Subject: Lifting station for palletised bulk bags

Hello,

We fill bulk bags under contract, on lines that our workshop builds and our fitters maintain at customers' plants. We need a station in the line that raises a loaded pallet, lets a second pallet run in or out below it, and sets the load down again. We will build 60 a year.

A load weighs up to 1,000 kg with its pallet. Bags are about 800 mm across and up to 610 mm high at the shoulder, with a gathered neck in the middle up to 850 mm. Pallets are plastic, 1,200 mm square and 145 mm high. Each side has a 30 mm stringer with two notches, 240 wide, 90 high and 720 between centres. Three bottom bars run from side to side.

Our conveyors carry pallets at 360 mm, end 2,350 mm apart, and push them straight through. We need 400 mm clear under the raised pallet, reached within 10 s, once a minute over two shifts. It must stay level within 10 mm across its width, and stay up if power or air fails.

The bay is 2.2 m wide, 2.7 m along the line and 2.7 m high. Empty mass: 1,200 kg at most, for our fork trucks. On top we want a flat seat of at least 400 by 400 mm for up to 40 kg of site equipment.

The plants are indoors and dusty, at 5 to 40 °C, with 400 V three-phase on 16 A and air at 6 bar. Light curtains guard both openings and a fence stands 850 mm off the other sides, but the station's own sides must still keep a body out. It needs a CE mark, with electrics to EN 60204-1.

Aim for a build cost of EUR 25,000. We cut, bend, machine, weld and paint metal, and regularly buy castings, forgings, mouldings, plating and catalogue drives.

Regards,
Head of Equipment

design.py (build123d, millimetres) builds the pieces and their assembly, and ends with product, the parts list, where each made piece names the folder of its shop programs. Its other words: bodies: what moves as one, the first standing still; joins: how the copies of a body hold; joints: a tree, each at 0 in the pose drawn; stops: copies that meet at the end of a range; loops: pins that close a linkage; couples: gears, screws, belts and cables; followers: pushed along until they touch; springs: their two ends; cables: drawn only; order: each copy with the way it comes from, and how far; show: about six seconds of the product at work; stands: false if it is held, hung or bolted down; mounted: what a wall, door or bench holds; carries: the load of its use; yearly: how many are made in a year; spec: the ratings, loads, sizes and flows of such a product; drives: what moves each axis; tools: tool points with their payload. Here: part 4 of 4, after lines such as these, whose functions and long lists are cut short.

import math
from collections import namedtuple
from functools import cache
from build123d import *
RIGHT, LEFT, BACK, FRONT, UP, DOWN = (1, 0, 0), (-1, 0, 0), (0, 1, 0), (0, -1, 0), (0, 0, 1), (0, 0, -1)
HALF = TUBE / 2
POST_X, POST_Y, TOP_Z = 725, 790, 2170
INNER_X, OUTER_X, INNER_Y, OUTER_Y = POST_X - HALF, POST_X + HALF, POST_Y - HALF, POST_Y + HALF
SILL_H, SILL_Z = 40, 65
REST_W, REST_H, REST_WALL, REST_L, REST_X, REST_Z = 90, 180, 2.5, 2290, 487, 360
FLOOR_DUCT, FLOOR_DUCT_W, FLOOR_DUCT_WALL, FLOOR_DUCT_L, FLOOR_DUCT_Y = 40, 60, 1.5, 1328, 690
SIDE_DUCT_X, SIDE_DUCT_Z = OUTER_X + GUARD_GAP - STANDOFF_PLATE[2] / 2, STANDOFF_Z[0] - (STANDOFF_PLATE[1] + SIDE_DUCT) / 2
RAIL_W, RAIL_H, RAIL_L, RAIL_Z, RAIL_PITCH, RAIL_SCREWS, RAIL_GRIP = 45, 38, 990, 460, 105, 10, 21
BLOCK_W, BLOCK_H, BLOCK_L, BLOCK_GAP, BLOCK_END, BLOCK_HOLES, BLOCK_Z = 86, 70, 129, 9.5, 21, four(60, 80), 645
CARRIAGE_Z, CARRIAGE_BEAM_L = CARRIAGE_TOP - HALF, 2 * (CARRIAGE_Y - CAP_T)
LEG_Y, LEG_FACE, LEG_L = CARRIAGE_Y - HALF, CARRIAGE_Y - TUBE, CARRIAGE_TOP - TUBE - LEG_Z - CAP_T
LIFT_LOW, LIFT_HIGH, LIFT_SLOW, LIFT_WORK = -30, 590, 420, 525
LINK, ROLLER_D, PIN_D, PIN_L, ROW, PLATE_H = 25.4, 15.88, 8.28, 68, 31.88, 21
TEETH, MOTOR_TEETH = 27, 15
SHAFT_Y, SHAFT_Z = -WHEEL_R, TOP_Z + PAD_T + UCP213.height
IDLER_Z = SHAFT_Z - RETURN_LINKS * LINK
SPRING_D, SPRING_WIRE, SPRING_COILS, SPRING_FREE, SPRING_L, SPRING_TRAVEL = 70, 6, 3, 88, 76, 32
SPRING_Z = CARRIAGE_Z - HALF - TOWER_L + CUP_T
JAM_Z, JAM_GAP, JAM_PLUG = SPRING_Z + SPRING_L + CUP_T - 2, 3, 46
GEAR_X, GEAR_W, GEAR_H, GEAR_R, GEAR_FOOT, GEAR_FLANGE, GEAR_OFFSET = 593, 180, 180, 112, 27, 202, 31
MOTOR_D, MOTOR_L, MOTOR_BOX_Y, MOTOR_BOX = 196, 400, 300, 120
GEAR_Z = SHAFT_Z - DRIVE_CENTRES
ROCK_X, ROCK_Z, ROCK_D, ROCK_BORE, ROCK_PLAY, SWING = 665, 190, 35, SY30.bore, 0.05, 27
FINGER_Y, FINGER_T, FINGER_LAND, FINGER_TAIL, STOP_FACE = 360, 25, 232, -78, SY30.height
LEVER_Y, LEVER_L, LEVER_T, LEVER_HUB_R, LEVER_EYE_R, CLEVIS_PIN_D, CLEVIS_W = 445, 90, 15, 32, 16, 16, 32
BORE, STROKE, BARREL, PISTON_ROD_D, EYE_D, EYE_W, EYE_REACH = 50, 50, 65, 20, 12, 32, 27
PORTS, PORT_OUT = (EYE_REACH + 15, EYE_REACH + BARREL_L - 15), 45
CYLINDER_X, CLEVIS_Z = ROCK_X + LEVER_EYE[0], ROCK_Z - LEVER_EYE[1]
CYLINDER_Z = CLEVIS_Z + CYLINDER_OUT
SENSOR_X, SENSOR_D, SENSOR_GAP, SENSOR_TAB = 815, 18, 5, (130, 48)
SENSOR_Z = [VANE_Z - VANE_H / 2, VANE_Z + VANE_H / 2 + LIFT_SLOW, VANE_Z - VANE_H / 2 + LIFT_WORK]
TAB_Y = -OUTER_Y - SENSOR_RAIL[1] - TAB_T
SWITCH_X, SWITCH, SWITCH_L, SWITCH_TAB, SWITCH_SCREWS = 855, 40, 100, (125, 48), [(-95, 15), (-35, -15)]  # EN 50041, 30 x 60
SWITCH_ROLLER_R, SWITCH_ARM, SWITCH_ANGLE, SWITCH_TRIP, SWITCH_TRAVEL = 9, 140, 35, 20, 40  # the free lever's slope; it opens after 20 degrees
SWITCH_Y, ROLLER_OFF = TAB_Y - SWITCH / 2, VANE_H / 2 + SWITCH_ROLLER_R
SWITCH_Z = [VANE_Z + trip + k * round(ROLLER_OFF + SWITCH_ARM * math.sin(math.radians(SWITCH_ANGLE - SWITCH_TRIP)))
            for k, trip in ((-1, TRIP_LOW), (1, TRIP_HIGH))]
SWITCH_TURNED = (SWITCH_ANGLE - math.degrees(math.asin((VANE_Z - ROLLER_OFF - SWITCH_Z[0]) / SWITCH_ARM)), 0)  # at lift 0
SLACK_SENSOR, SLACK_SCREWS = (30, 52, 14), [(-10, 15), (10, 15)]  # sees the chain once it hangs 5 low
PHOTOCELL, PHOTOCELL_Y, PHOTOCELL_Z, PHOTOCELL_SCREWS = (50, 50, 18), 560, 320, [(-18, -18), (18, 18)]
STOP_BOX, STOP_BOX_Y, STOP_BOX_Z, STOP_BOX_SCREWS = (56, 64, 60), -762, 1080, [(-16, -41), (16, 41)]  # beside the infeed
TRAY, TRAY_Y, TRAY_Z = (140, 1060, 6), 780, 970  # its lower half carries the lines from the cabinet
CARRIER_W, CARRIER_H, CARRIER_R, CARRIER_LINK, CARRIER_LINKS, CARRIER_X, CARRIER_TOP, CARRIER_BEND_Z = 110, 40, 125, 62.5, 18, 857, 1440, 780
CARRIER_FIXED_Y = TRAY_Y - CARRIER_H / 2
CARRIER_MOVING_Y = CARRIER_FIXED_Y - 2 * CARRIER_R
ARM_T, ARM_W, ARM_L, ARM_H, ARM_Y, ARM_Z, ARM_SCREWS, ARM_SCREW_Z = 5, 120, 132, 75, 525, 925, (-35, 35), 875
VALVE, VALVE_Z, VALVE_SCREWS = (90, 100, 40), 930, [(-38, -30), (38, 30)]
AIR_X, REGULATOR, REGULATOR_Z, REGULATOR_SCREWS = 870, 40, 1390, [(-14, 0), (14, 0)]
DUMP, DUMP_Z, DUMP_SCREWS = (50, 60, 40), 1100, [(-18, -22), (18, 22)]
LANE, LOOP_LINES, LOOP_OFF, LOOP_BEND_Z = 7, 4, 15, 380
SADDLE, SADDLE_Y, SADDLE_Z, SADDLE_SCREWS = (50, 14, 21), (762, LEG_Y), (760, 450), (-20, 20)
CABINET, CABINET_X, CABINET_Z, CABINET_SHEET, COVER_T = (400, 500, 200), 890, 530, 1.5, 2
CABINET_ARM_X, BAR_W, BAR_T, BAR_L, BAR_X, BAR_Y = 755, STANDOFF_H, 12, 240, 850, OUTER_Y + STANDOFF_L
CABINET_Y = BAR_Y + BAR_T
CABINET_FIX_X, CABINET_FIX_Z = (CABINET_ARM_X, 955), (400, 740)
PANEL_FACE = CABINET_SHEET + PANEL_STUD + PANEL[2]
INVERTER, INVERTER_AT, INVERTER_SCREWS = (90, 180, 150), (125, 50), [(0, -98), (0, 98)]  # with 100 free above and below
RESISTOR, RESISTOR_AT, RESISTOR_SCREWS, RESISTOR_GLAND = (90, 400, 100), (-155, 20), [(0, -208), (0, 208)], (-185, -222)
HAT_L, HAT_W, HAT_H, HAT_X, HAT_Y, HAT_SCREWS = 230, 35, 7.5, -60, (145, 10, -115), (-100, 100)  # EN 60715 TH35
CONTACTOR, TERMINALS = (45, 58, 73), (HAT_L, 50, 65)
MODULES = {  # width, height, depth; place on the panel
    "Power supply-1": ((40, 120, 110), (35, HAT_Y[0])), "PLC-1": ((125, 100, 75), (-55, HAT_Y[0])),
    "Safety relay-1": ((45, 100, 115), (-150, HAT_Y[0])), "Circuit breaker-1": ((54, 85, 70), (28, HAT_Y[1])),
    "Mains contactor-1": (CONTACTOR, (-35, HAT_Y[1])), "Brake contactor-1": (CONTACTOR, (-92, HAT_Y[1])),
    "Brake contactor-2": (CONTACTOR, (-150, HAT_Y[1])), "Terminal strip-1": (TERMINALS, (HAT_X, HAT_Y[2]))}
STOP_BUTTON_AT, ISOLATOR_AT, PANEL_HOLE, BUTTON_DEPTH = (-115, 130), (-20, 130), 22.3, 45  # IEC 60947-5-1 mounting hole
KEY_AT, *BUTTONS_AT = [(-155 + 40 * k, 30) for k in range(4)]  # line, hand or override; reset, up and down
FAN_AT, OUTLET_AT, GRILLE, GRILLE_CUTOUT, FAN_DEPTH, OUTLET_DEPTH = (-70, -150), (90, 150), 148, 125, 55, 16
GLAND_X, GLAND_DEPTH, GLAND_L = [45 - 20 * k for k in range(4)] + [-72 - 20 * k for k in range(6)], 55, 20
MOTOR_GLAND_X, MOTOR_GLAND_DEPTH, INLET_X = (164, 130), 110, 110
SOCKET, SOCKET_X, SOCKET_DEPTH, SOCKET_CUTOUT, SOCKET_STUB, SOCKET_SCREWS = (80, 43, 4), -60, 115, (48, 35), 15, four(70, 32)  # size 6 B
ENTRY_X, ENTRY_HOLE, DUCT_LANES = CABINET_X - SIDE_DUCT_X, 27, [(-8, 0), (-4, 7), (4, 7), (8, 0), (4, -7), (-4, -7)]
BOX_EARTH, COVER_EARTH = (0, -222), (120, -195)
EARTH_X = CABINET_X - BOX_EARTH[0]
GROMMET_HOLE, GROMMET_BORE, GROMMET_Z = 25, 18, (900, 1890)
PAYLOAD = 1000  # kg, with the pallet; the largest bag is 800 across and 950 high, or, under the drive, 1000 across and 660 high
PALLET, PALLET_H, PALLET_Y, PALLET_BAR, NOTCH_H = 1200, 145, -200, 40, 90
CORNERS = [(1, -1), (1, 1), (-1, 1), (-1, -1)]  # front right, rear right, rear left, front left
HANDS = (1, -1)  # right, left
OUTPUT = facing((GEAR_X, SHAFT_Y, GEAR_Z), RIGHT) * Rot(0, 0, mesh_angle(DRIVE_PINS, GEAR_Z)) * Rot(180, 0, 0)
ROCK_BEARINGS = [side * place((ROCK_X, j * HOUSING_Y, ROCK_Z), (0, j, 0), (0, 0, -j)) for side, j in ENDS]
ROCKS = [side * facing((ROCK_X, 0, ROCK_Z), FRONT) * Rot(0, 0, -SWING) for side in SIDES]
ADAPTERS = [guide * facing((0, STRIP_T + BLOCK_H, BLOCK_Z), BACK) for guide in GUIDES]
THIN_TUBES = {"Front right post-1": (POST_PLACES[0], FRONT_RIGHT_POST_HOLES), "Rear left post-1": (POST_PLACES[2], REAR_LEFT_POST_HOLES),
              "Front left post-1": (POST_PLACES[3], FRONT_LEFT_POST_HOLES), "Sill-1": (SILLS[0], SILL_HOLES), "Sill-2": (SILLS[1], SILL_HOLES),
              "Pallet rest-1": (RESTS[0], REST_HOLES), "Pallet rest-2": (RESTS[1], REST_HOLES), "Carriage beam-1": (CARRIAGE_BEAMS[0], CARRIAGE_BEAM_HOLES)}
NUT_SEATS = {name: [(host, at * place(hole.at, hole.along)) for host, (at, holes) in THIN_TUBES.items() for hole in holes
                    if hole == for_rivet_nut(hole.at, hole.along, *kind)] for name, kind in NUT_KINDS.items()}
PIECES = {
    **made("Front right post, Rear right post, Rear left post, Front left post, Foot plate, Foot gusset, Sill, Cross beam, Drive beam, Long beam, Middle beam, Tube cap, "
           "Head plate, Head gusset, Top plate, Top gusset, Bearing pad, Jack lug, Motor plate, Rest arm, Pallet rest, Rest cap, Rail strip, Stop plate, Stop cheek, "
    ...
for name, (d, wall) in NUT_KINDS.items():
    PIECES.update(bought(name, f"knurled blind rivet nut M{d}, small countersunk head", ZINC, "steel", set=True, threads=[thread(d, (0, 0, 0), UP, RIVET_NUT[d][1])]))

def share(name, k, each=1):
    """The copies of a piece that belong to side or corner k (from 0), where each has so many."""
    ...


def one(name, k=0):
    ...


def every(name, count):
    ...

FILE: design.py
def shares(k, counts):
    return [copy for each, names in counts.items() for name in names.split(", ") for copy in share(name, k, each)]


HAND_NAMES = ("right", "left")
POSTS = ["Front right post-1", "Rear right post-1", "Rear left post-1", "Front left post-1"]
LEGS = ["Vane leg-1", "Cylinder leg-1", "Vane leg-2", "Cylinder leg-2"]
TOP_BEAMS = ["Drive beam-1", "Long beam-1", "Middle beam-1"]
BEAM_CAPS, LEG_CAPS = share("Tube cap", 1, 4), share("Tube cap", 2, 4)
TOWER_CHEEKS = [pair for k in range(2) for pair in (share("Tower cheek", k, 3)[:2], [one("Tower cheek", 3 * k + 2), one("Sensor cheek", k)])]
JAM_NUTS = [share("Sensor nut", 3 + k, 2) for k in range(2)]
RIVET_NUTS = [(one(name, k), host, at) for name, seats in NUT_SEATS.items() for k, (host, at) in enumerate(seats)]

BODIES = {
    "frame": [],
    "cross shaft": shares(0, {1: "Cross shaft", 2: "End washer, Insert inner ring, Insert set screw", 3: "Shaft key, Shaft sprocket, Hub set screw", 4: "End screw"}),
    "gearmotor output": ["Gearmotor shaft-1", "Motor key-1", "Motor sprocket-1", "Hub set screw-4", "End washer-3", *share("End screw", 2, 2)],
    "load": ["Pallet-1", "Bulk bag-1", "Neck cord-1"],
}

for k, hand in enumerate(HAND_NAMES):
    upper, lower = ([one(name, 2 * k + n) for name in ("Chain anchor", "Anchor lock nut")] for n in (0, 1))
    BODIES[f"{hand} carriage"] = BEAM_CAPS[2 * k:2 * k + 2] + LEG_CAPS[2 * k:2 * k + 2] + upper + JAM_NUTS[k] + [one("Spring cup", 2 * k)] + shares(k, {
        1: "Carriage beam, Vane leg, Cylinder leg, Tower plate, Sensor cheek, Cylinder pin, Cylinder clip, Anchor rod, Upper chain end, Tension spring, Jam sensor",
        2: "Leg gusset, Tower cap, Leg pad, Pad shim, Shaft bracket, Adapter plate, Rail block, Rod washer, Rod nut, Rock bearing",
        3: "Tower cheek", 4: "Ball return cap, Housing washer, Housing screw", 8: "Return cap screw, Adapter screw, Pad screw"})
    BODIES[f"{hand} tension rod"] = lower + [one("Spring cup", 2 * k + 1)] + shares(k, {1: "Tension rod, Lower chain end", 2: "Tension nut"})
    BODIES[f"{hand} fingers"] = shares(k, {1: "Rock shaft, Lever, Lever set screw", 2: "Finger, Rock bearing ring, Rock set screw", 3: "Rock key"})
    BODIES[f"{hand} barrel"] = [one("Cylinder barrel", k)]
    BODIES[f"{hand} piston"] = shares(k, {1: "Piston rod, Clevis pin, Clevis clip"})
    BODIES[f"{hand} return sprocket"] = shares(k, {1: "Return sprocket", 2: "Idler bearing outer ring"})
BODIES["right carriage"] += shares(0, {1: "Vane, Tow arm, Cable chain end", 2: "Vane screw, Tow screw, Flange screw"})
BODIES["right carriage"] += [nut for nut, host, at in RIVET_NUTS if host == "Carriage beam-1"]
BODIES["left carriage"] += shares(1, {1: "Hose saddle", 2: "Saddle screw"})

# MAG fillet welds: each copy with those that it is welded to
WELDS = {"Top plate-1": ["Middle beam-1", *every("Top gusset", 2)], "Middle beam-1": every("Top gusset", 2), "Motor plate-1": ["Drive beam-1"],
         "Floor duct-1": ["Foot plate-2", "Foot plate-3"], "Side duct-1": ["Guard plate-1", "Guard plate-4"], "Chain tray-1": [POSTS[1]]}
for k, (i, j) in enumerate(CORNERS):
    post, leg, cross_beam, carriage_beam = POSTS[k], LEGS[k], one("Cross beam", j > 0), one("Carriage beam", k // 2)
    WELDS.update({
        post: [one("Foot plate", k), one("Sill", k // 2), one("Head plate", k), one("Rail strip", k), one("Stop plate", k)],
        one("Head plate", k): [cross_beam], one("Head gusset", k): [post, one("Head plate", k)],
        one("Foot gusset", k): [post, one("Foot plate", k)], one("Tube cap", k): [cross_beam],
        one("Rest arm", k): [post, one("Pallet rest", k // 2)], one("Rest cap", k): [one("Pallet rest", k // 2)],
        **{cheek: [post, one("Stop plate", k), one("Stop hood", k)] for cheek in share("Stop cheek", k, 2)},
        leg: [carriage_beam, LEG_CAPS[k], one("Leg pad", k), one("Shaft bracket", k)], BEAM_CAPS[k]: [carriage_beam],
        one("Leg gusset", k): [leg, carriage_beam], one("Tower cap", k): [one("Tower plate", k // 2)],
        **{cheek: [carriage_beam, one("Tower cap", k), one("Tower plate", k // 2)] for cheek in TOWER_CHEEKS[k]},
        one("Jack lug", k): [TOP_BEAMS[k // 2], one("Bearing pad", k // 2)],
        one("Guard stile", k): [*share("Guard bar", k // 2, 2), *share("Guard sleeve", k, 6), one("Guard mesh", k // 2)],
        one("Guard bar", k): [one("Guard mesh", k // 2)]})
for k in range(2):
    WELDS.update({one("Cross beam", k): TOP_BEAMS, one("Bearing pad", k): [TOP_BEAMS[k]], one("Idler plate", k): [one("Sill", k)],
                  one("Guard arm", 6 + k): [POSTS[1], one("Cabinet bar", k)],
                  one("Tower plate", k): [one("Carriage beam", k)], one("Cylinder pin", k): [one("Cylinder leg", k)]})
WELDS.update({one("Guard arm", k): [POSTS[k // 3], one("Guard plate", k)] for k in range(6)})

MODULE_RAILS = {name: one("Hat rail", HAT_Y.index(at[1])) for name, (size, at) in MODULES.items()}
JOINS = [
    *[[copy, other, "weld"] for copy, others in WELDS.items() for other in others],
    *[[one("Idler bearing outer ring", k), one("Return sprocket", k // 2), "press"] for k in range(4)],
    *[[module, hat_rail, "snap"] for module, hat_rail in MODULE_RAILS.items()],
    *[[nut, host, "stake"] for nut, host, at in RIVET_NUTS],
    *[[one("Lower chain end", k), one("Chain anchor", 2 * k + 1), "linked"] for k in range(2)],  # its connecting link goes through the anchor's eye
    ["Filter fan-1", "Cabinet cover-1", "snap"], ["Outlet filter-1", "Cabinet cover-1", "snap"], ["Entry seal-1", "Cabinet-1", "snap"],
    ["Bulk bag-1", "Pallet-1", "rests"], ["Neck cord-1", "Bulk bag-1", "tie"],
]


# ---------------------------------------------------------------- motion
def joint(name, kind, on, moves, at, axis, **more):
    return {"name": name, "type": kind, "on": on, "moves": moves, "at": list(at), "axis": list(axis), **more}


LIFTS = ("lift", "left lift")
MM_A_DEGREE = TEETH * LINK / 360
# the lift's buffers end these two shafts' turning, after 325 and 586 degrees; they have no range of their own
JOINTS = [joint("cross shaft", "hinge", "frame", "cross shaft", (0, SHAFT_Y, SHAFT_Z), RIGHT),
          joint("gearmotor output", "hinge", "frame", "gearmotor output", (GEAR_X, SHAFT_Y, GEAR_Z), RIGHT)]
COUPLES = [
    {"follows": "cross shaft", "drive": "lift", "ratio": 1 / MM_A_DEGREE, "between": ["Shaft sprocket-1", "Chain anchor-1"], "belt": "Lift chain-1"},
    {"follows": "left lift", "drive": "cross shaft", "ratio": MM_A_DEGREE, "between": ["Chain anchor-3", "Shaft sprocket-2"], "belt": "Lift chain-2"},
    {"follows": "gearmotor output", "drive": "cross shaft", "ratio": TEETH / MOTOR_TEETH, "between": ["Motor sprocket-1", "Shaft sprocket-3"], "belt": "Drive chain-1"}]
# the motor's 14.6 N m x 76.4 x 0.96 is 1070 N m of the reducer's 1550, and the load asks 760; x 1.8 x 0.97 at a pitch radius of 109.4 it gives 17 kN.
# The inverter runs at 45 Hz, and limits the torque to 1.15 times that; pulling downward, to 3 kN at the chains
DRIVES = [{"joint": "lift", "by": ["Gearmotor-1", "Gearmotor shaft-1"], "rated": 17000, "peak": 19500, "speed": 107, "brake": True}]
STOPS, LOOPS, TOOLS, FOLLOWERS, COILS = [], [], [], [], []
for k, (hand, i) in enumerate(zip(HAND_NAMES, HANDS)):
    carriage, fingers, barrel, piston, idler, rod = (f"{hand} {name}" for name in ("carriage", "fingers", "barrel", "piston", "return sprocket", "tension rod"))
    eye, clevis = ((i * CYLINDER_X, i * LEVER_Y, z) for z in (CYLINDER_Z, CLEVIS_Z))
    # the lever sets how far the cylinder moves: 0.4 degrees about its eye, and 42 of its 50 stroke before the fingers meet their stops
    JOINTS += [joint(LIFTS[k], "slide", "frame", carriage, (i * POST_X, 0, BLOCK_Z), UP, range=[LIFT_LOW, LIFT_HIGH]),
               joint(fingers, "hinge", carriage, fingers, (i * ROCK_X, 0, ROCK_Z), (0, -i, 0), range=[0, SWING]),
               joint(barrel, "hinge", carriage, barrel, eye, BACK),
               joint(piston, "slide", barrel, piston, clevis, UP),
               joint(idler, "hinge", "frame", idler, (i * POST_X, SHAFT_Y, IDLER_Z), RIGHT),
               joint(rod, "slide", carriage, rod, (i * POST_X, 0, SPRING_Z), DOWN, range=[0, SPRING_TRAVEL])]
    COILS.append({"copy": one("Tension spring", k), "from": [carriage, [i * POST_X, 0, SPRING_Z]], "to": [rod, [i * POST_X, 0, SPRING_Z + SPRING_L]]})
    LOOPS.append({"between": [piston, fingers], "at": list(clevis), "axis": list(BACK)})
    COUPLES.append({"follows": idler, "drive": "cross shaft", "ratio": 1, "between": [one("Return sprocket", k), one("Shaft sprocket", k)], "belt": one("Lift chain", k)})
    STOPS += [{"joint": LIFTS[k], "at": LIFT_LOW, "between": [LEG_CAPS[2 * k], one("Bottom buffer", 2 * k)]},
              {"joint": LIFTS[k], "at": LIFT_HIGH, "between": [one("Carriage beam", k), one("Top buffer", 2 * k)]},
              {"joint": fingers, "at": SWING, "between": [one("Finger", 2 * k), one("Shaft bracket", 2 * k)]},
              {"joint": rod, "at": 0, "between": [one("Tension nut", 2 * k), one("Tower cap", 2 * k + 1)]},
              {"joint": rod, "at": SPRING_TRAVEL, "between": share("Spring cup", k, 2)[::-1]}]
    # 6 bar on the rod side of a 50 bore is 990 N, on a 90 lever
    DRIVES.append({"joint": fingers, "by": [one("Cylinder barrel", k), one("Piston rod", k)], "rated": 75, "peak": 82, "speed": SWING})
    TOOLS += [{"on": one("Shaft bracket", 2 * k + n), "at": [i * (PALLET / 2 - 15), i * j * FINGER_Y, ROCK_Z + FINGER_LAND], "payload_kg": PAYLOAD / 4}
              for n, j in enumerate((-1, 1))]
for k, (name, way) in enumerate((("lower switch lever", LEFT), ("upper switch lever", RIGHT))):
    BODIES[name] = [one("Switch lever", k)]
    JOINTS.append(joint(name, "hinge", "frame", name, (SWITCH_X, SWITCH_Y, SWITCH_Z[k]), way,
                        range=[-SWITCH_TURNED[k], SWITCH_TRAVEL - SWITCH_TURNED[k]], holds_by=[one("Switch lever", k), one("Limit switch", k)]))
    FOLLOWERS.append({"joint": name, "between": [one("Switch lever", k), "Vane-1"], "toward": -1})
JOINTS.append(joint("pallet feed", "slide", "right carriage", "load", (0, PALLET_Y, REST_Z), BACK, range=[0, 2000], loose=True))


# ---------------------------------------------------------------- cables and hoses
HOSE, SIGNAL, MAINS, CONTROL, EARTH = "grey plastic", "dark grey plastic", "black plastic", "blue plastic", "green plastic"


def run(body, d, *corners):
    """Points along straight runs, with bends of three and a half diameters' radius between them."""
    corners = [Vector(corner) for corner in corners]
    ways = [(b - a).normalized() for a, b in zip(corners, corners[1:])]
    points = [(corners[0], ways[0])]
    for corner, before, after in zip(corners[1:], ways, ways[1:]):
        lead = 3.5 * d * math.tan(math.radians(before.get_angle(after)) / 2)
        points += [(corner - before * lead, before), (corner + after * lead, after)]
    return [[body, list(point), list(way)] for point, way in points + [(corners[-1], ways[-1])]]


def cable(d, *corners, finish=SIGNAL, then=()):
    return {"d": d, "finish": finish, "through": run("frame", d, *corners) + list(then)}


def in_box(x, y, depth):
    return (CABINET_X - x, CABINET_Y + depth, CABINET_Z + y)


def terminal(name, edge, shift=0, depth=30):
    """A terminal on the upper (1) or lower (-1) face of a unit on the panel."""
    size, at = {**MODULES, "Inverter-1": (INVERTER, INVERTER_AT)}[name]
    return Vector(in_box(at[0] + shift, at[1] + edge * size[1] / 2, PANEL_FACE + depth))


def wire(start, leaves, end, arrives, d=4, finish=CONTROL):
    return {"d": d, "finish": finish, "through": [["frame", list(start), list(leaves)], ["frame", list(end), list(arrives)]]}


def bridge(first, second, d=4, finish=CONTROL):
    """Between two neighbours on a rail."""
    return wire(terminal(first, 0, -MODULES[first][0][0] / 2), RIGHT, terminal(second, 0, MODULES[second][0][0] / 2), RIGHT, d, finish)


def to_button(name, shift, at):
    """From the lower face of a unit on the top rail to the back of a switch in the cover."""
    start, x = terminal(name, -1, shift, 50), MODULES[name][1][0] + shift
    return cable(4, start, in_box(x, 75, PANEL_FACE + 50), in_box(x, 75, 130), in_box(*at, 130), in_box(*at, CABINET[2] + COVER_T - BUTTON_DEPTH), finish=CONTROL)


def from_gland(k):
    """From the terminal strip down through gland k, and forward beside the post, between the floor anchors. The first four run higher."""
    top = terminal("Terminal strip-1", -1, GLAND_X[k] - HAT_X, GLAND_DEPTH - PANEL_FACE)
    lane, z = (k, TO_TRAY_Z) if k < 4 else (k - 4, TO_SILL_Z)
    x, y = OUTER_X + LANE * (lane + 1 + (k == 3)), top.Y - LANE * (lane + 5)
    return [top, (top.X, top.Y, z), (top.X, y, z), (x, y, z)]


def to_tray(start, z):
    """Forward to the back of the tray, and up it."""
    x = start[-1][0]
    return [*start, (x, BEHIND_TRAY, TO_TRAY_Z), (x, BEHIND_TRAY, z)]


def to_sill(start, y):
    """Forward over the rear right gusset, and down to the height at which cables cross the sill."""
    x = start[-1][0]
    return [*start, (x, y, TO_SILL_Z), (x, y, OVER_SILL)]


def under_pallet(start, lane):
    """Over the right sill and through the floor duct; its last corner lies at the duct's mid-height, at the left mouth."""
    y = FLOOR_DUCT_Y + LANE * (lane - 2.5)
    return [*to_sill(start, y), (DUCT_MOUTH, y, OVER_SILL), (DUCT_MOUTH, y, 32), (-DUCT_MOUTH, y, 32)]


def on_carriage(i, line, x, z):
    """The last corners, from a run along the beam: lines 0 and 1 end at the ports, 2 at the reed switches and 3 at the jam sensor."""
    if line == 3:
        plug = HALF + JAM_PLUG
        return [(x, i * (plug + 45), z), (x, i * (plug + 45), JAM_Z), (i * POST_X, i * (plug + 45), JAM_Z), (i * POST_X, i * plug, JAM_Z)]
    dx, dy, dz = [(10, PORT_OUT + LANE / 2, PORTS[0]), (10, PORT_OUT - LANE / 2, PORTS[1]), (16, BARREL / 2 + 2, PORTS[0] + 35)][line]
    y = i * (LEVER_Y - dy)
    return [(x, y, z), (x, y, CYLINDER_Z - dz), (i * (CYLINDER_X + dx), y, CYLINDER_Z - dz)]


def half_turn(x, y, z, radius):
    """Points of a bend that hangs under its centre, from the back to the front."""
    return [["frame", [x, y + radius * math.cos(a), z - radius * math.sin(a)], [0, -math.sin(a), -math.cos(a)]] for a in (n * math.pi / 6 for n in range(1, 7))]


def to_right_carriage(line, d, start, finish):
    """Up the back of the tray, down the cable chain and out under the tow arm."""
    x, top = CHAIN_LANES[line], TRAY_Z + TRAY[1] / 2 + 30
    moving = run("right carriage", d, (x, CARRIER_MOVING_Y, ARM_Z - 60), (x, CARRIER_MOVING_Y, ARM_Z - 25), *on_carriage(1, line, x, ARM_Z - 25))
    return cable(d, *start, (x, BEHIND_TRAY, top - 120), (x, BEHIND_TRAY + 14, top), (x, CARRIER_FIXED_Y, top), (x, CARRIER_FIXED_Y, CARRIER_BEND_Z),
                 finish=finish, then=half_turn(x, CARRIER_FIXED_Y - CARRIER_R, CARRIER_BEND_Z, CARRIER_R) + moving)


def to_left_carriage(line, d, start):
    """Through the floor duct, up the rear left post, in a loop that hangs below the guide block, and along the carriage's beam."""
    lane = (line + 1) % LOOP_LINES
    aside, floor = LANE * (lane - (LOOP_LINES - 1) / 2), under_pallet(start, lane + 2)
    near, off, y, z = -OUTER_X - LANE / 2, -OUTER_X - LOOP_OFF, floor[-1][1], CARRIAGE_Z + aside
    rising, falling, leg, top = SADDLE_Y[0] + 64 + aside, SADDLE_Y[0] - aside, LEG_Y + aside, SADDLE_Z[0] + 50 + aside
    moving = run("left carriage", d, (off, leg, SADDLE_Z[1] - 20), (off, leg, SADDLE_Z[1] + 30), (near, leg, SADDLE_Z[1] + 110), (near, leg, z), *on_carriage(-1, line, near, z))
    return cable(d, *floor, (-DUCT_MOUTH, y, OVER_SILL), (near, y, OVER_SILL), (near, y, 190 - aside), (near, rising - 28, 290 - aside), (near, rising - 28, 470),
                 (off, rising, 560), (off, rising, top), (off, falling, top), (off, falling, LOOP_BEND_Z),
                 finish=HOSE, then=half_turn(off, (falling + leg) / 2, LOOP_BEND_Z, (falling - leg) / 2) + moving)


def from_front_post(k, start):
    """From a sensor, a switch or the stop box to the side duct, and along it into the floor of the cabinet."""
    dx, dz = DUCT_LANES[k]
    x, y, z = SIDE_DUCT_X + dx, 10 - OUTER_Y - dx, SIDE_DUCT_Z + dz
    end = terminal("Terminal strip-1", -1, CABINET_X - x - HAT_X, GLAND_DEPTH - dz - PANEL_FACE)
    plug, riser, beside = (start[0], start[1] - 20), (POST_X + 32 + 6 * k, TAB_Y - 7), (OUTER_X + 7, 4 - OUTER_Y)
    if start[1] == STOP_BOX_Y:
        bends = [(*start[:2], start[2] - 70), (*beside, start[2] - 170), (*beside, z)]
    elif start[2] > z:
        bends = [(*plug, start[2]), (*plug, start[2] - 60), (*riser, start[2] - 140), (*riser, z), (OUTER_X + 35, riser[1], z)]
    else:
        bends = [(*plug, start[2]), (*plug, z)]
    return cable(5, start, *bends, (OUTER_X + 85, y, z), (x, y, z), (x, OUTER_Y + 30, z), (x, OUTER_Y + 100, z - 28), (x, end.Y, z - 28), end)


def to_slack_sensor(i, corners):
    """Along the sill."""
    x, y = i * (POST_X - 40), corners[-1][1]
    return cable(5, *corners, (x, y, OVER_SILL), (x, 620, SILL_Z + 4), (x, SHAFT_Y + 100, SILL_Z + 4),
                 (i * POST_X, SHAFT_Y + 60, SILL_Z + 7), (i * POST_X, SHAFT_Y + SLACK_SENSOR[1] / 2, SILL_Z + 7))


TO_TRAY_Z, TO_SILL_Z, OVER_SILL, DUCT_MOUTH, BEHIND_TRAY = 240, 215, SILL_Z + 25, INNER_X - 18, TRAY_Y + TRAY[2] + 8
CHAIN_LANES, LEFT_SLACK_Y, LEFT_CELL_Y = (833, 840, 820, 826), FLOOR_DUCT_Y - 1.5 * LANE, FLOOR_DUCT_Y - 2.5 * LANE
VALVE_TOP, VALVE_BOTTOM = VALVE_Z + VALVE[1] / 2, VALVE_Z - VALVE[1] / 2
CELL_X, CELL_Z = REST_X - (REST_W + PHOTOCELL[2]) / 2, PHOTOCELL_Z - PHOTOCELL[1] / 2
CABLES = [
    # 1, 2: motor with brake (4G1.5 and two pairs of 0.75, screened) and encoder, inside the rear right post
    *[cable(d, terminal("Inverter-1", 1, x - INVERTER_AT[0], MOTOR_GLAND_DEPTH - PANEL_FACE), (CABINET_X - x, CABINET_Y + MOTOR_GLAND_DEPTH, GROMMET_Z[0]),
            (CABINET_X - x, POST_Y, GROMMET_Z[0]), (CABINET_X - x, POST_Y, GROMMET_Z[1]), (CABINET_X - x, SHAFT_Y + MOTOR_BOX_Y + MOTOR_BOX / 2, GROMMET_Z[1]))
      for x, d in zip(MOTOR_GLAND_X, (13, 7))],
    # 3 to 8: three height sensors, two overtravel switches and the front stop button
    *[from_front_post(k, start) for k, start in enumerate([(SENSOR_X, TAB_Y - 24, z) for z in SENSOR_Z] + [(SWITCH_X - 70, TAB_Y - SWITCH, z) for z in SWITCH_Z]
                                                          + [(OUTER_X + STOP_BOX[2] / 2, STOP_BOX_Y, STOP_BOX_Z - PANEL_HOLE / 2)])],
    # 9 to 12, right carriage: two hoses, the reed switches and the jam sensor
    *[to_right_carriage(line, 6, [(CHAIN_LANES[line], BEHIND_TRAY, VALVE_TOP)], HOSE) for line in (0, 1)],
    *[to_right_carriage(line, 5, to_tray(from_gland(line - 2), 1300), SIGNAL) for line in (2, 3)],
    # 13 to 16, left carriage: the same
    *[to_left_carriage(line, 6, [(CHAIN_LANES[0] + LANE * (line + 0.5), BEHIND_TRAY, z) for z in (VALVE_BOTTOM, TO_SILL_Z)]) for line in (0, 1)],
    *[to_left_carriage(line, 5, from_gland(line + 2)) for line in (2, 3)],
    # 17, 18: slack-chain sensors
    to_slack_sensor(1, to_sill(from_gland(6), 660)),
    to_slack_sensor(-1, [*under_pallet(from_gland(7), 1), (-DUCT_MOUTH, LEFT_SLACK_Y, OVER_SILL)]),
    # 19, 20
    cable(5, *to_sill(from_gland(8), 650), (CELL_X, 650, OVER_SILL), (CELL_X, 650, 230), (CELL_X, PHOTOCELL_Y, 230), (CELL_X, PHOTOCELL_Y, CELL_Z)),
    cable(5, *under_pallet(from_gland(9), 0), (-DUCT_MOUTH, LEFT_CELL_Y, 172), (-CELL_X, LEFT_CELL_Y, 172), (-CELL_X, LEFT_CELL_Y, 230),
          (-CELL_X, -PHOTOCELL_Y, 230), (-CELL_X, -PHOTOCELL_Y, CELL_Z)),
    # 21, 22: the dump valve with its pressure switch, and the finger valves' coils
    cable(5, *to_tray(from_gland(2), VALVE_TOP + 20), *[(x, BEHIND_TRAY + 14, z) for x, z in
                                                        ((OUTER_X + 3 * LANE, DUMP_Z - 45), (OUTER_X + 3 * LANE, DUMP_Z), (AIR_X - DUMP[0] / 2, DUMP_Z))]),
    cable(5, *to_tray(from_gland(3), VALVE_BOTTOM)),
    # 23, 24: air from the regulator through the dump valve to the finger valves
    cable(6, *[(AIR_X + x, BEHIND_TRAY, z) for x, z in ((REGULATOR / 2, REGULATOR_Z), (48, REGULATOR_Z), (48, DUMP_Z), (DUMP[0] / 2, DUMP_Z))], finish=HOSE),
    cable(6, *[(AIR_X + 15, BEHIND_TRAY, z) for z in (DUMP_Z - DUMP[1] / 2, VALVE_TOP)], finish=HOSE),
    # 25, 26: the braking resistor with its earth core, and the two cores of its thermal cut-out
    cable(8, in_box(RESISTOR_GLAND[0], RESISTOR_AT[1] - RESISTOR[1] / 2, -55), in_box(*RESISTOR_GLAND, -55), in_box(*RESISTOR_GLAND, PANEL_FACE + 60),
          in_box(150, RESISTOR_GLAND[1], PANEL_FACE + 60), terminal("Inverter-1", -1, 150 - INVERTER_AT[0], 60), finish=MAINS),
    wire(terminal("Inverter-1", -1, 18, 60), DOWN, terminal("Terminal strip-1", 0, HAT_L / 2), RIGHT),
    # 27: the line's signals, light curtains and stop circuit
    wire(in_box(SOCKET_X, SOCKET_STUB - CABINET[1] / 2, SOCKET_DEPTH), UP, terminal("Terminal strip-1", 0, 0, TERMINALS[2]), FRONT, 10),
    # earth: from the inlet to the enclosure's stud, and from there to the cover, the panel's earth terminals, the inverter and the frame
    wire(in_box(INLET_X - 15, 20 - CABINET[1] / 2, MOTOR_GLAND_DEPTH - 15), UP, in_box(BOX_EARTH[0] + 5, BOX_EARTH[1], 6), RIGHT, finish=EARTH),
    wire(in_box(BOX_EARTH[0] + 3, BOX_EARTH[1], 12), LEFT, in_box(COVER_EARTH[0] - 5, COVER_EARTH[1], CABINET[2] - 5), LEFT, finish=EARTH),
    wire(in_box(*BOX_EARTH, 15), BACK, terminal("Terminal strip-1", -1, 55, 20), UP, finish=EARTH),
    wire(terminal("Terminal strip-1", 1, 105, 25), UP, terminal("Inverter-1", -1, -38, 50), UP, finish=EARTH),
    cable(4, in_box(BOX_EARTH[0] + 5, BOX_EARTH[1], -5), in_box(BOX_EARTH[0] + 50, BOX_EARTH[1], -BAR_T - 3),
          *[(EARTH_X - x, BAR_Y - 3, CABINET_FIX_Z[0]) for x in (50, 22)], finish=EARTH),
    # in the cabinet, 400 V
    cable(8, in_box(INLET_X, 20 - CABINET[1] / 2, MOTOR_GLAND_DEPTH), in_box(INLET_X, -170, MOTOR_GLAND_DEPTH), in_box(25, -90, 160),
          in_box(25, ISOLATOR_AT[1], 160), in_box(ISOLATOR_AT[0] + 11, ISOLATOR_AT[1], 160), finish=MAINS),
    cable(6, in_box(ISOLATOR_AT[0], ISOLATOR_AT[1] - 11, 150), in_box(ISOLATOR_AT[0], -66, 150), in_box(20, -66, PANEL_FACE + 50),
          terminal("Circuit breaker-1", -1, -8, 50), finish=MAINS),
    wire(terminal("Circuit breaker-1", 1, 12, 42), UP, terminal("Power supply-1", -1, 5, 42), UP, 6, MAINS),
    bridge("Circuit breaker-1", "Mains contactor-1", 6, MAINS),
    cable(6, terminal("Mains contactor-1", 1, 15, 55), in_box(-20, 65, PANEL_FACE + 55), terminal("Inverter-1", 1 / 6, -INVERTER[0] / 2, 55), finish=MAINS),
    bridge("Mains contactor-1", "Brake contactor-1", 4, MAINS), bridge("Brake contactor-1", "Brake contactor-2", 4, MAINS),
    # the brake's two pairs, from the contactors to where the motor cable is stripped: the rectifier's supply, and the loop of its DC side
    *[cable(4, terminal(name, 1, 15, depth), *[in_box(x, y, PANEL_FACE + depth) for x, y in ((MODULES[name][1][0] + 15, 62), (67, 62), (67, 190))],
            in_box(MOTOR_GLAND_X[0], 190, PANEL_FACE + depth + 60), terminal("Inverter-1", 1, MOTOR_GLAND_X[0] - INVERTER_AT[0], depth + 60), finish=MAINS)
      for name, depth in (("Brake contactor-2", 20), ("Brake contactor-1", 14))],
    # in the cabinet, 24 V
    bridge("Power supply-1", "PLC-1"), bridge("PLC-1", "Safety relay-1"),
    wire(terminal("PLC-1", -1, -8.5), DOWN, terminal("Terminal strip-1", 1, -3.5, 28), DOWN, 8),
    cable(5, terminal("Safety relay-1", -1, 18, 28), *[in_box(x, y, PANEL_FACE + 28) for x, y in ((-132, 80), (-121, 52))], terminal("Terminal strip-1", 1, -61, 28), finish=CONTROL),
    # the brake contactors' coils and mirror contacts: from the safety relay, and back through the inverter's brake relay
    wire(terminal("Safety relay-1", -1, -12), DOWN, terminal("Brake contactor-2", 1, -12), DOWN),
    wire(terminal("Safety relay-1", -1, 10, 40), DOWN, terminal("Brake contactor-1", 1, -12, 40), DOWN),
    *[cable(4, terminal(name, -1, 12, depth), in_box(MODULES[name][1][0] + 12, y, PANEL_FACE + depth), in_box(INVERTER_AT[0] - 28, y, PANEL_FACE + depth),
            terminal("Inverter-1", -1, -28, depth), finish=CONTROL) for name, y, depth in (("Brake contactor-1", -56, 58), ("Brake contactor-2", -76, 52))],
    wire(terminal("Mains contactor-1", -1), DOWN, terminal("Terminal strip-1", 1, 25, 28), DOWN),
    cable(4, terminal("Safety relay-1", -1, 15, 90), in_box(-135, 75, PANEL_FACE + 90), in_box(STOP_BUTTON_AT[0], 75, 165),
          in_box(STOP_BUTTON_AT[0], STOP_BUTTON_AT[1] - 11, 165), finish=CONTROL),
    to_button("Safety relay-1", -5, KEY_AT), to_button("Safety relay-1", 5, BUTTONS_AT[0]),
    to_button("PLC-1", -20, BUTTONS_AT[1]), to_button("PLC-1", 20, BUTTONS_AT[2]),
    wire(terminal("Terminal strip-1", 0, -30, TERMINALS[2]), BACK, in_box(*FAN_AT, CABINET[2] + COVER_T - FAN_DEPTH), BACK),
    *[cable(4, terminal(name, 1, 0, depth), in_box(MODULES[name][1][0], 228, PANEL_FACE + depth), in_box(INVERTER_AT[0] - 35, 228, PANEL_FACE + depth),
            terminal("Inverter-1", 1, -35, depth), finish=CONTROL) for name, depth in (("PLC-1", 55), ("Safety relay-1", 70))],
]


# ---------------------------------------------------------------- order of assembly
def put(copies, way=None, travel=100):
    step = {"put": [copies] if isinstance(copies, str) else copies}
    return {**step, "from": list(way), "travel": travel} if way else step


def steer(copies, *moves):
    return {**put(copies), "path": [list(move) for move in moves]}


def group(name, *steps):
    return {"group": name, "steps": list(steps)}


def rivet_nut_steps(tube_copy):
    faces = {}
    for nut, host, at in RIVET_NUTS:
        if host == tube_copy:
            faces.setdefault(tuple(round(-n) for n in at.z_axis.direction), []).append(nut)
    return [put(nuts, way, 60) for way, nuts in faces.items()]


def side_frame_steps(k):
    i, steps = HANDS[k], [put(one("Sill", k))]
    for n in (2 * k, 2 * k + 1):
        j = CORNERS[n][1]
        steps += [put(POSTS[n], (0, j, 0)), put(one("Foot plate", n), DOWN), put(one("Foot gusset", n), (i, 0, 0), 200),
                  put([one("Rail strip", n), one("Stop plate", n)], (0, -j, 0)), put(share("Stop cheek", n, 2), UP), put(one("Stop hood", n), UP, 200),
                  put(one("Rest arm", n), (-i, 0, 0)), put(one("Head plate", n), UP), put(one("Head gusset", n), (-i, 0, 0), 200)]
    steps += [put(one("Idler plate", k), UP), put(one("Pallet rest", k), (-i, 0, 0))]
    return steps + [put(one("Rest cap", n), (0, CORNERS[n][1], 0)) for n in (2 * k, 2 * k + 1)]


def guide_steps(n):
    i, j = CORNERS[n]
    away = (0, -j, 0)
    caps = [step for m, way in ((2 * n, DOWN), (2 * n + 1, UP)) for step in (put(one("Ball return cap", m), way), put(share("Return cap screw", m, 2), way))]
    return [put(one("Profile rail", n), away), put(share("Rail screw", n, RAIL_SCREWS), away),
            group(f"block {n + 1}", put(one("Rail block", n)), *caps), steer(f"@block {n + 1}", (0, 0, -300), (0, -200 * j, 0)),
            put(one("Adapter plate", n), away), put(share("Adapter screw", n, 4), away)]


def idler_steps(k):
    i, name = HANDS[k], f"{HAND_NAMES[k]} idler"
    inward, bearing = (-i, 0, 0), lambda n: [one("Idler bearing inner ring", n), one("Idler bearing outer ring", n)]
    over_the_plate = [(-70 * i, 0, 0), (0, 0, 400), (600 * i, 0, 0)]
    return [steer(one("Idler axle", k), *over_the_plate),
            group(name, put(one("Return sprocket", k)), put(bearing(2 * k), (i, 0, 0)), put(one("Idler spacer", k), inward), put(bearing(2 * k + 1), inward)),
            *[steer(copy, *over_the_plate) for copy in ("@" + name, one("Axle washer", k), one("Axle screw", k))]]


def anchor_steps(k):
    """Nuts, spring and cups go in through the towers' open sides."""
    outward, upper, lower = Vector(HANDS[k], 0, 0), 2 * k, 2 * k + 1
    spring = f"{HAND_NAMES[k]} spring"
    return [put(one("Jam sensor", k), (0, HANDS[k], 0)), put(JAM_NUTS[k][0], (0, HANDS[k], 0)), steer(JAM_NUTS[k][1], (0, -25 * HANDS[k], 0), outward * 100),
            put(one("Anchor rod", k), UP, 200), put(one("Rod washer", upper), UP, 200), put(one("Rod nut", upper), UP, 200),
            steer(one("Rod washer", lower), (0, 0, -70), outward * 100), steer(one("Rod nut", lower), (0, 0, -70), outward * 100),
            group(spring, put(one("Spring cup", upper)), put(one("Tension spring", k), UP), put(one("Spring cup", lower), UP)),
            put("@" + spring, outward, 120), put(one("Tension nut", lower), outward), put(one("Tension rod", k), DOWN, 200), put(one("Tension nut", upper), DOWN, 200),
            *[put(one(name, n), way, 200) for n, way in ((upper, UP), (lower, DOWN)) for name in ("Anchor lock nut", "Chain anchor")]]


def carriage_steps(k):
    """It is finished on the bench, and stands on its buffers while it is screwed to the adapter plates."""
    i, hand, pair = HANDS[k], HAND_NAMES[k], (2 * k, 2 * k + 1)
    inward, outward, ends = (-i, 0, 0), (i, 0, 0), {n: (0, CORNERS[n][1], 0) for n in pair}
    to_middle = ends[2 * k]
    weld = [put(one("Carriage beam", k)), put([LEGS[n] for n in pair], DOWN), put([LEG_CAPS[n] for n in pair], DOWN)]
    rock = [put(one("Rock shaft", k)), put(share("Rock key", k, 3)[:2], ROCKS[k].x_axis.direction, 30)]
    for n, way in zip(pair, (UP, DOWN)):
        weld += [put([BEAM_CAPS[n], one("Leg pad", n)], ends[n]), put([one("Leg gusset", n), one("Shaft bracket", n)], inward, 150),
                 put(TOWER_CHEEKS[n], way), put(one("Tower cap", n), way)]
        rock += [put(one("Finger", n), ends[n], 150), put([one("Rock bearing", n), one("Rock bearing ring", n)], ends[n], 150),
                 put(one("Rock set screw", n), ROCK_BEARINGS[n].x_axis.direction, 120)]
    weld += [put(one("Tower plate", k), inward), put(one("Cylinder pin", k), to_middle)]
    rock += [put(share("Rock key", k, 3)[2], ROCKS[k].x_axis.direction, 30), put(one("Lever", k), ends[2 * k + 1]),
             put(one("Lever set screw", k), ROCKS[k].y_axis.direction, 30)]
    fingers = [steer([one("Cylinder barrel", k), one("Piston rod", k)], Vector(to_middle) * 120, (200 * i, 0, 0)), put(one("Cylinder clip", k), UP, 30),
               group(f"{hand} rock shaft", *rock), put(f"@{hand} rock shaft", inward, 200),
               put(share("Housing washer", k, 4), inward), put(share("Housing screw", k, 4), inward),
               put(one("Clevis pin", k), to_middle, 45), put(one("Clevis clip", k), outward, 40)]
    vane = [put("Vane-1", FRONT), put(every("Vane screw", 2), FRONT)] if hand == "right" else []
    return [group(f"{hand} carriage", *weld, *anchor_steps(k), *fingers, *vane), steer(f"@{hand} carriage", (0, 0, 300), (600 * i, 0, 0)),
            put(share("Pad shim", k, 2), outward, 130),
            *[steer(share("Pad screw", n, 4)[m::2], Vector(ends[n]) * -170, ADAPTERS[n].x_axis.direction * aside) for n in pair for m, aside in enumerate((-200, 200))]]


def guard_steps(k):
    name, outward = f"{HAND_NAMES[k]} guard", (HANDS[k], 0, 0)
    return [group(name, put(share("Guard stile", k, 2)), put(one("Guard bar", 2 * k), DOWN), put(one("Guard bar", 2 * k + 1), UP),
                  put(one("Guard mesh", k), outward), put(share("Guard sleeve", k, 12), outward)),
            put("@" + name, outward, 200), put(every(f"{name.capitalize()} screw", 12), outward)]


def pillow_block(k):
    return [one("Pillow block", k), one("Insert outer ring", k), one("Insert inner ring", k)]


ORDER = [
    # the welded frame
    group("right side frame", *side_frame_steps(0), put(every("Guard arm", 6), RIGHT), put(every("Guard plate", 6), RIGHT), put("Side duct-1", DOWN, 60),
          put("Chain tray-1", FRONT), put(share("Guard arm", 3, 2), BACK), put(every("Cabinet bar", 2), BACK)),
    group("left side frame", *side_frame_steps(1)),
    group("top frame", put("Cross beam-1"), put(TOP_BEAMS, BACK), put("Cross beam-2", BACK), put(share("Tube cap", 0, 2), RIGHT),
          put(share("Tube cap", 1, 2), LEFT), put(["Top plate-1", *every("Bearing pad", 2)], UP), put(every("Jack lug", 4), UP),
          put(["Motor plate-1", *every("Top gusset", 2)], DOWN, 150)),
    put("@right side frame"), put("@top frame", UP), put("@left side frame", LEFT, 500), put("Floor duct-1", UP),
    # after painting: rivet nuts, guides, buffers, return sprockets and carriages
    *[step for host in THIN_TUBES if host != "Carriage beam-1" for step in rivet_nut_steps(host)],
    put(every("Top buffer", 4), DOWN, 40), put(every("Bottom buffer", 4), UP, 40), put(every("Slack sensor", 2), UP, 40), put(every("Slack screw", 4), UP, 60),
    *[step for n in range(4) for step in guide_steps(n)],
    *[step for k in range(2) for step in idler_steps(k) + carriage_steps(k)],
    # cross shaft, gearmotor and chains
    group("cross shaft", put("Cross shaft-1"), put("Shaft key-3", BACK, 30), put("Shaft sprocket-3", RIGHT, 380), put(pillow_block(0), RIGHT, 250),
          put(pillow_block(1), LEFT, 250), put(every("Shaft key", 2), BACK, 30), put("Shaft sprocket-1", RIGHT, 120), put("Shaft sprocket-2", LEFT, 120),
          put("End washer-1", RIGHT), put("End washer-2", LEFT), put(share("End screw", 0, 2), RIGHT), put(share("End screw", 1, 2), LEFT),
          put(every("Hub set screw", 3), BACK, 200), put(every("Insert set screw", 2), BACK, 200)),
    put("@cross shaft", UP, 200), put(every("Pillow washer", 4), UP, 30), put(every("Pillow bolt", 4), UP), put(every("Front jack screw", 2), FRONT, 50),
    *[group(f"jack {k + 1}", put(one("Rear jack screw", k)), put(one("Jack lock nut", k), FRONT, 220)) for k in range(2)],
    put("@jack 1", BACK, 220), put("@jack 2", BACK, 220),
    group("gearmotor", put(["Gearmotor-1", "Gearmotor shaft-1"]), put("Motor key-1", OUTPUT.x_axis.direction, 30), put("Motor sprocket-1", LEFT),
          put("End washer-3", LEFT), put(share("End screw", 2, 2), LEFT), put("Hub set screw-4", OUTPUT.x_axis.direction, 30)),
    put(every("Motor stud", 4), DOWN), put(every("Motor jack nut", 4), DOWN, 120), put("@gearmotor", DOWN, 120),
    put(every("Motor washer", 4), DOWN, 300), put(every("Motor nut", 4), DOWN, 300),
    {**put("Drive chain-1"), "in_place": "threaded"},
    *[{**put(shares(k, {1: "Lift chain, Upper chain end, Lower chain end"})), "in_place": "threaded"} for k in range(2)],
    # sensors
    put("Sensor strip-1", FRONT), put(every("Strip screw", 3), FRONT),
    put(every("Sensor tab", 3) + every("Switch tab", 2), FRONT), put(every("Tab screw", 10), FRONT),
    put(every("Height sensor", 3), FRONT), put(share("Sensor nut", 0, 3), FRONT), steer(share("Sensor nut", 1, 3), (0, 79, 0), (0, 0, 52)),
    steer(["Limit switch-1", "Switch lever-1"], (150, 0, 0)), steer(["Limit switch-2", "Switch lever-2"], (150, 0, 0)), put(every("Switch screw", 4), FRONT),

    put("Photocell-1", LEFT), put("Photocell-2", RIGHT), put(share("Photocell screw", 0, 2), LEFT), put(share("Photocell screw", 1, 2), RIGHT),
    put("Stop box-1", RIGHT, 60), put(share("Unit screw", 0, 2), RIGHT), put("Stop button-2", FRONT),
    # cable chain and air
    *rivet_nut_steps("Carriage beam-1"), put(every("Hose saddle", 2), LEFT), put(every("Saddle screw", 4), LEFT),
    put("Tow arm-1", RIGHT), put(every("Tow screw", 2), RIGHT), put("Cable chain end-1", FRONT), put(every("Flange screw", 2), UP),
    steer("Cable chain-1", (0, 0, -60), (0, -50, 0), (200, 0, 0)), put(every("Tray screw", 2), FRONT),
    put(["Valve block-1", "Filter regulator-1", "Dump valve-1"], BACK), put(every("Valve screw", 6), BACK),
    put(share("Grommet", 0, 2), BACK, 30), put(share("Grommet", 1, 2), FRONT, 30),
    # cabinet
    group("enclosure", put("Cabinet-1"), put(["Entry seal-1", "Line socket-1"], DOWN, 30), put(share("Unit screw", 1, 4), DOWN, 30),
          put("Braking resistor-1", FRONT), put(share("Unit screw", 1, 2), FRONT, 130)),
    put("@enclosure", BACK), put(every("Cabinet screw", 4), BACK, 250), put("Earth lug-1", FRONT, 8), put("Earth screw-1", FRONT, 30),
    group("panel", put("Cabinet panel-1"), put(["Inverter-1", *every("Hat rail", 3)], BACK), put(every("Device screw", 8), BACK, 200),
          put(list(MODULE_RAILS), BACK)),
    put("@panel", BACK, 250), put(every("Panel screw", 4), BACK, 250),
    group("cover", put("Cabinet cover-1"), put(["Stop button-1", "Isolator-1", "Key switch-1", *every("Push button", 3), "Filter fan-1", "Outlet filter-1"], BACK),
          put(every("Bezel nut", 6), FRONT)),
    put("Cover gasket-1", BACK), put("@cover", BACK), put(every("Cover screw", 4), BACK),
    # guards and load
    *guard_steps(0), *guard_steps(1),
    group("load", put("Pallet-1"), put("Bulk bag-1", UP), {**put("Neck cord-1"), "in_place": "tied"}), put("@load", FRONT, 1700),
]

product = {
    "name": "Four-post chain lifting station for a palletised bulk bag",
    "yearly": 60,
    "pieces": PIECES,
    "bodies": BODIES,
    "joins": JOINS,
    "joints": JOINTS,
    "stops": STOPS,
    "loops": LOOPS,
    "couples": COUPLES,
    "followers": FOLLOWERS,
    "springs": COILS,
    "drives": DRIVES,
    "tools": TOOLS,
    # Supply rails
    #   400 V three-phase, 10 A: CEE inlet > isolator > circuit breaker > power supply, and > mains contactor > inverter and brake
    #   24 V DC, 5 A: power supply > PLC, safety relay, terminal strip and filter fan; about 2.3 A in use
    #   24 V DC, switched, 2 A an output: safety relay > brake contactors, inverter's torque enable, dump valve, and the PLC's outputs to the valve coils
    #   earth: CEE inlet > enclosure stud > cover, frame and earth terminals > inverter > motor and resistor by their cables; power supply by its rail
    #   air, 6 bar: quick coupling > filter regulator > dump valve > valve block; the dump valve is padlocked open to air for service
    # Loads, with their cables in the order of the list
    #   motor 4.8 A, 5.5 A peak: inverter, cable 1; encoder: inverter, cable 2
    #   brake: its rectifier is in the motor's terminal box. One pair of cable 1 feeds it through two poles of both brake contactors in series;
    #     the other pair takes its DC side through their third poles, so that the brake sets at once. Their coils need the safety relay
    #     and the inverter's brake relay, which closes only once the motor has torque; their mirror contacts must be back before a reset
    #   braking resistor: inverter, cable 25; its thermal cut-out lies in the coil of the mains contactor, cable 26
    #   cylinders: hoses 9, 10, 13 and 14; valve coils: PLC, cable 22; dump valve: safety relay, cable 21
    # Inputs of the PLC, 21 of 24
    #   height sensors, cables 3 to 5; reed switches, 11 and 15; slack-chain sensors, 17 and 18, 19 and 20; pressure switch, 21;
    #   up and down buttons, which run only while held; key switch; safety relay and inverter ready; the line's enable, lift and set down
    # Inputs of the safety relay, 19 of 20
    #   stop buttons on the cover and at the infeed, cable 8; the line's stop circuit and two light curtains, cable 27; overtravel switches, 6 and 7;
    #   jam sensors, 12 and 16; mirror contacts, reset button and override
    #   any of the guards takes the inverter's torque off, sets the brake, cuts the valve coils and exhausts the cylinders, until the reset is pressed;
    #   with the key held at override, the buttons drive away from a tripped overtravel switch or jam sensor at 20 mm/s, and no other way
    # Line socket, cable 27: the inputs named above; to the line go ready, fingers clear, lifted, fault and both channels of the stop buttons
    # the sprockets and both pallet openings are open, and the mesh stops a body but not a hand:
    # the line's light curtains guard the openings, and its fence stands 850 off the other sides
    "cables": CABLES,
    "order": ORDER,
    "show": [{"move": {"pallet feed": -PALLET_Y}, "seconds": 0.8},
             {"move": {"right fingers": SWING, "left fingers": SWING}, "seconds": 0.8},
             {"move": {"lift": LIFT_WORK}, "seconds": 2.2},
             {"move": {"lift": 0}, "seconds": 2.2},
             {"move": {"right fingers": 0, "left fingers": 0}, "seconds": 0.8}],
    "carries": [{"on": every("Pallet rest", 2), "newtons": 9.81 * PAYLOAD}],
    "stands": False,
    "mounted": every("Foot plate", 4),
    "spec": {"grams": 870000, "volts": 400, "watts": 2400,
             "loads": [{"on": tool["on"], "newtons": 9.81 * tool["payload_kg"], "way": list(DOWN), "at": tool["at"]} for tool in TOOLS]
             + [{"joint": "cross shaft", "newton_metres": 1320}]},
}
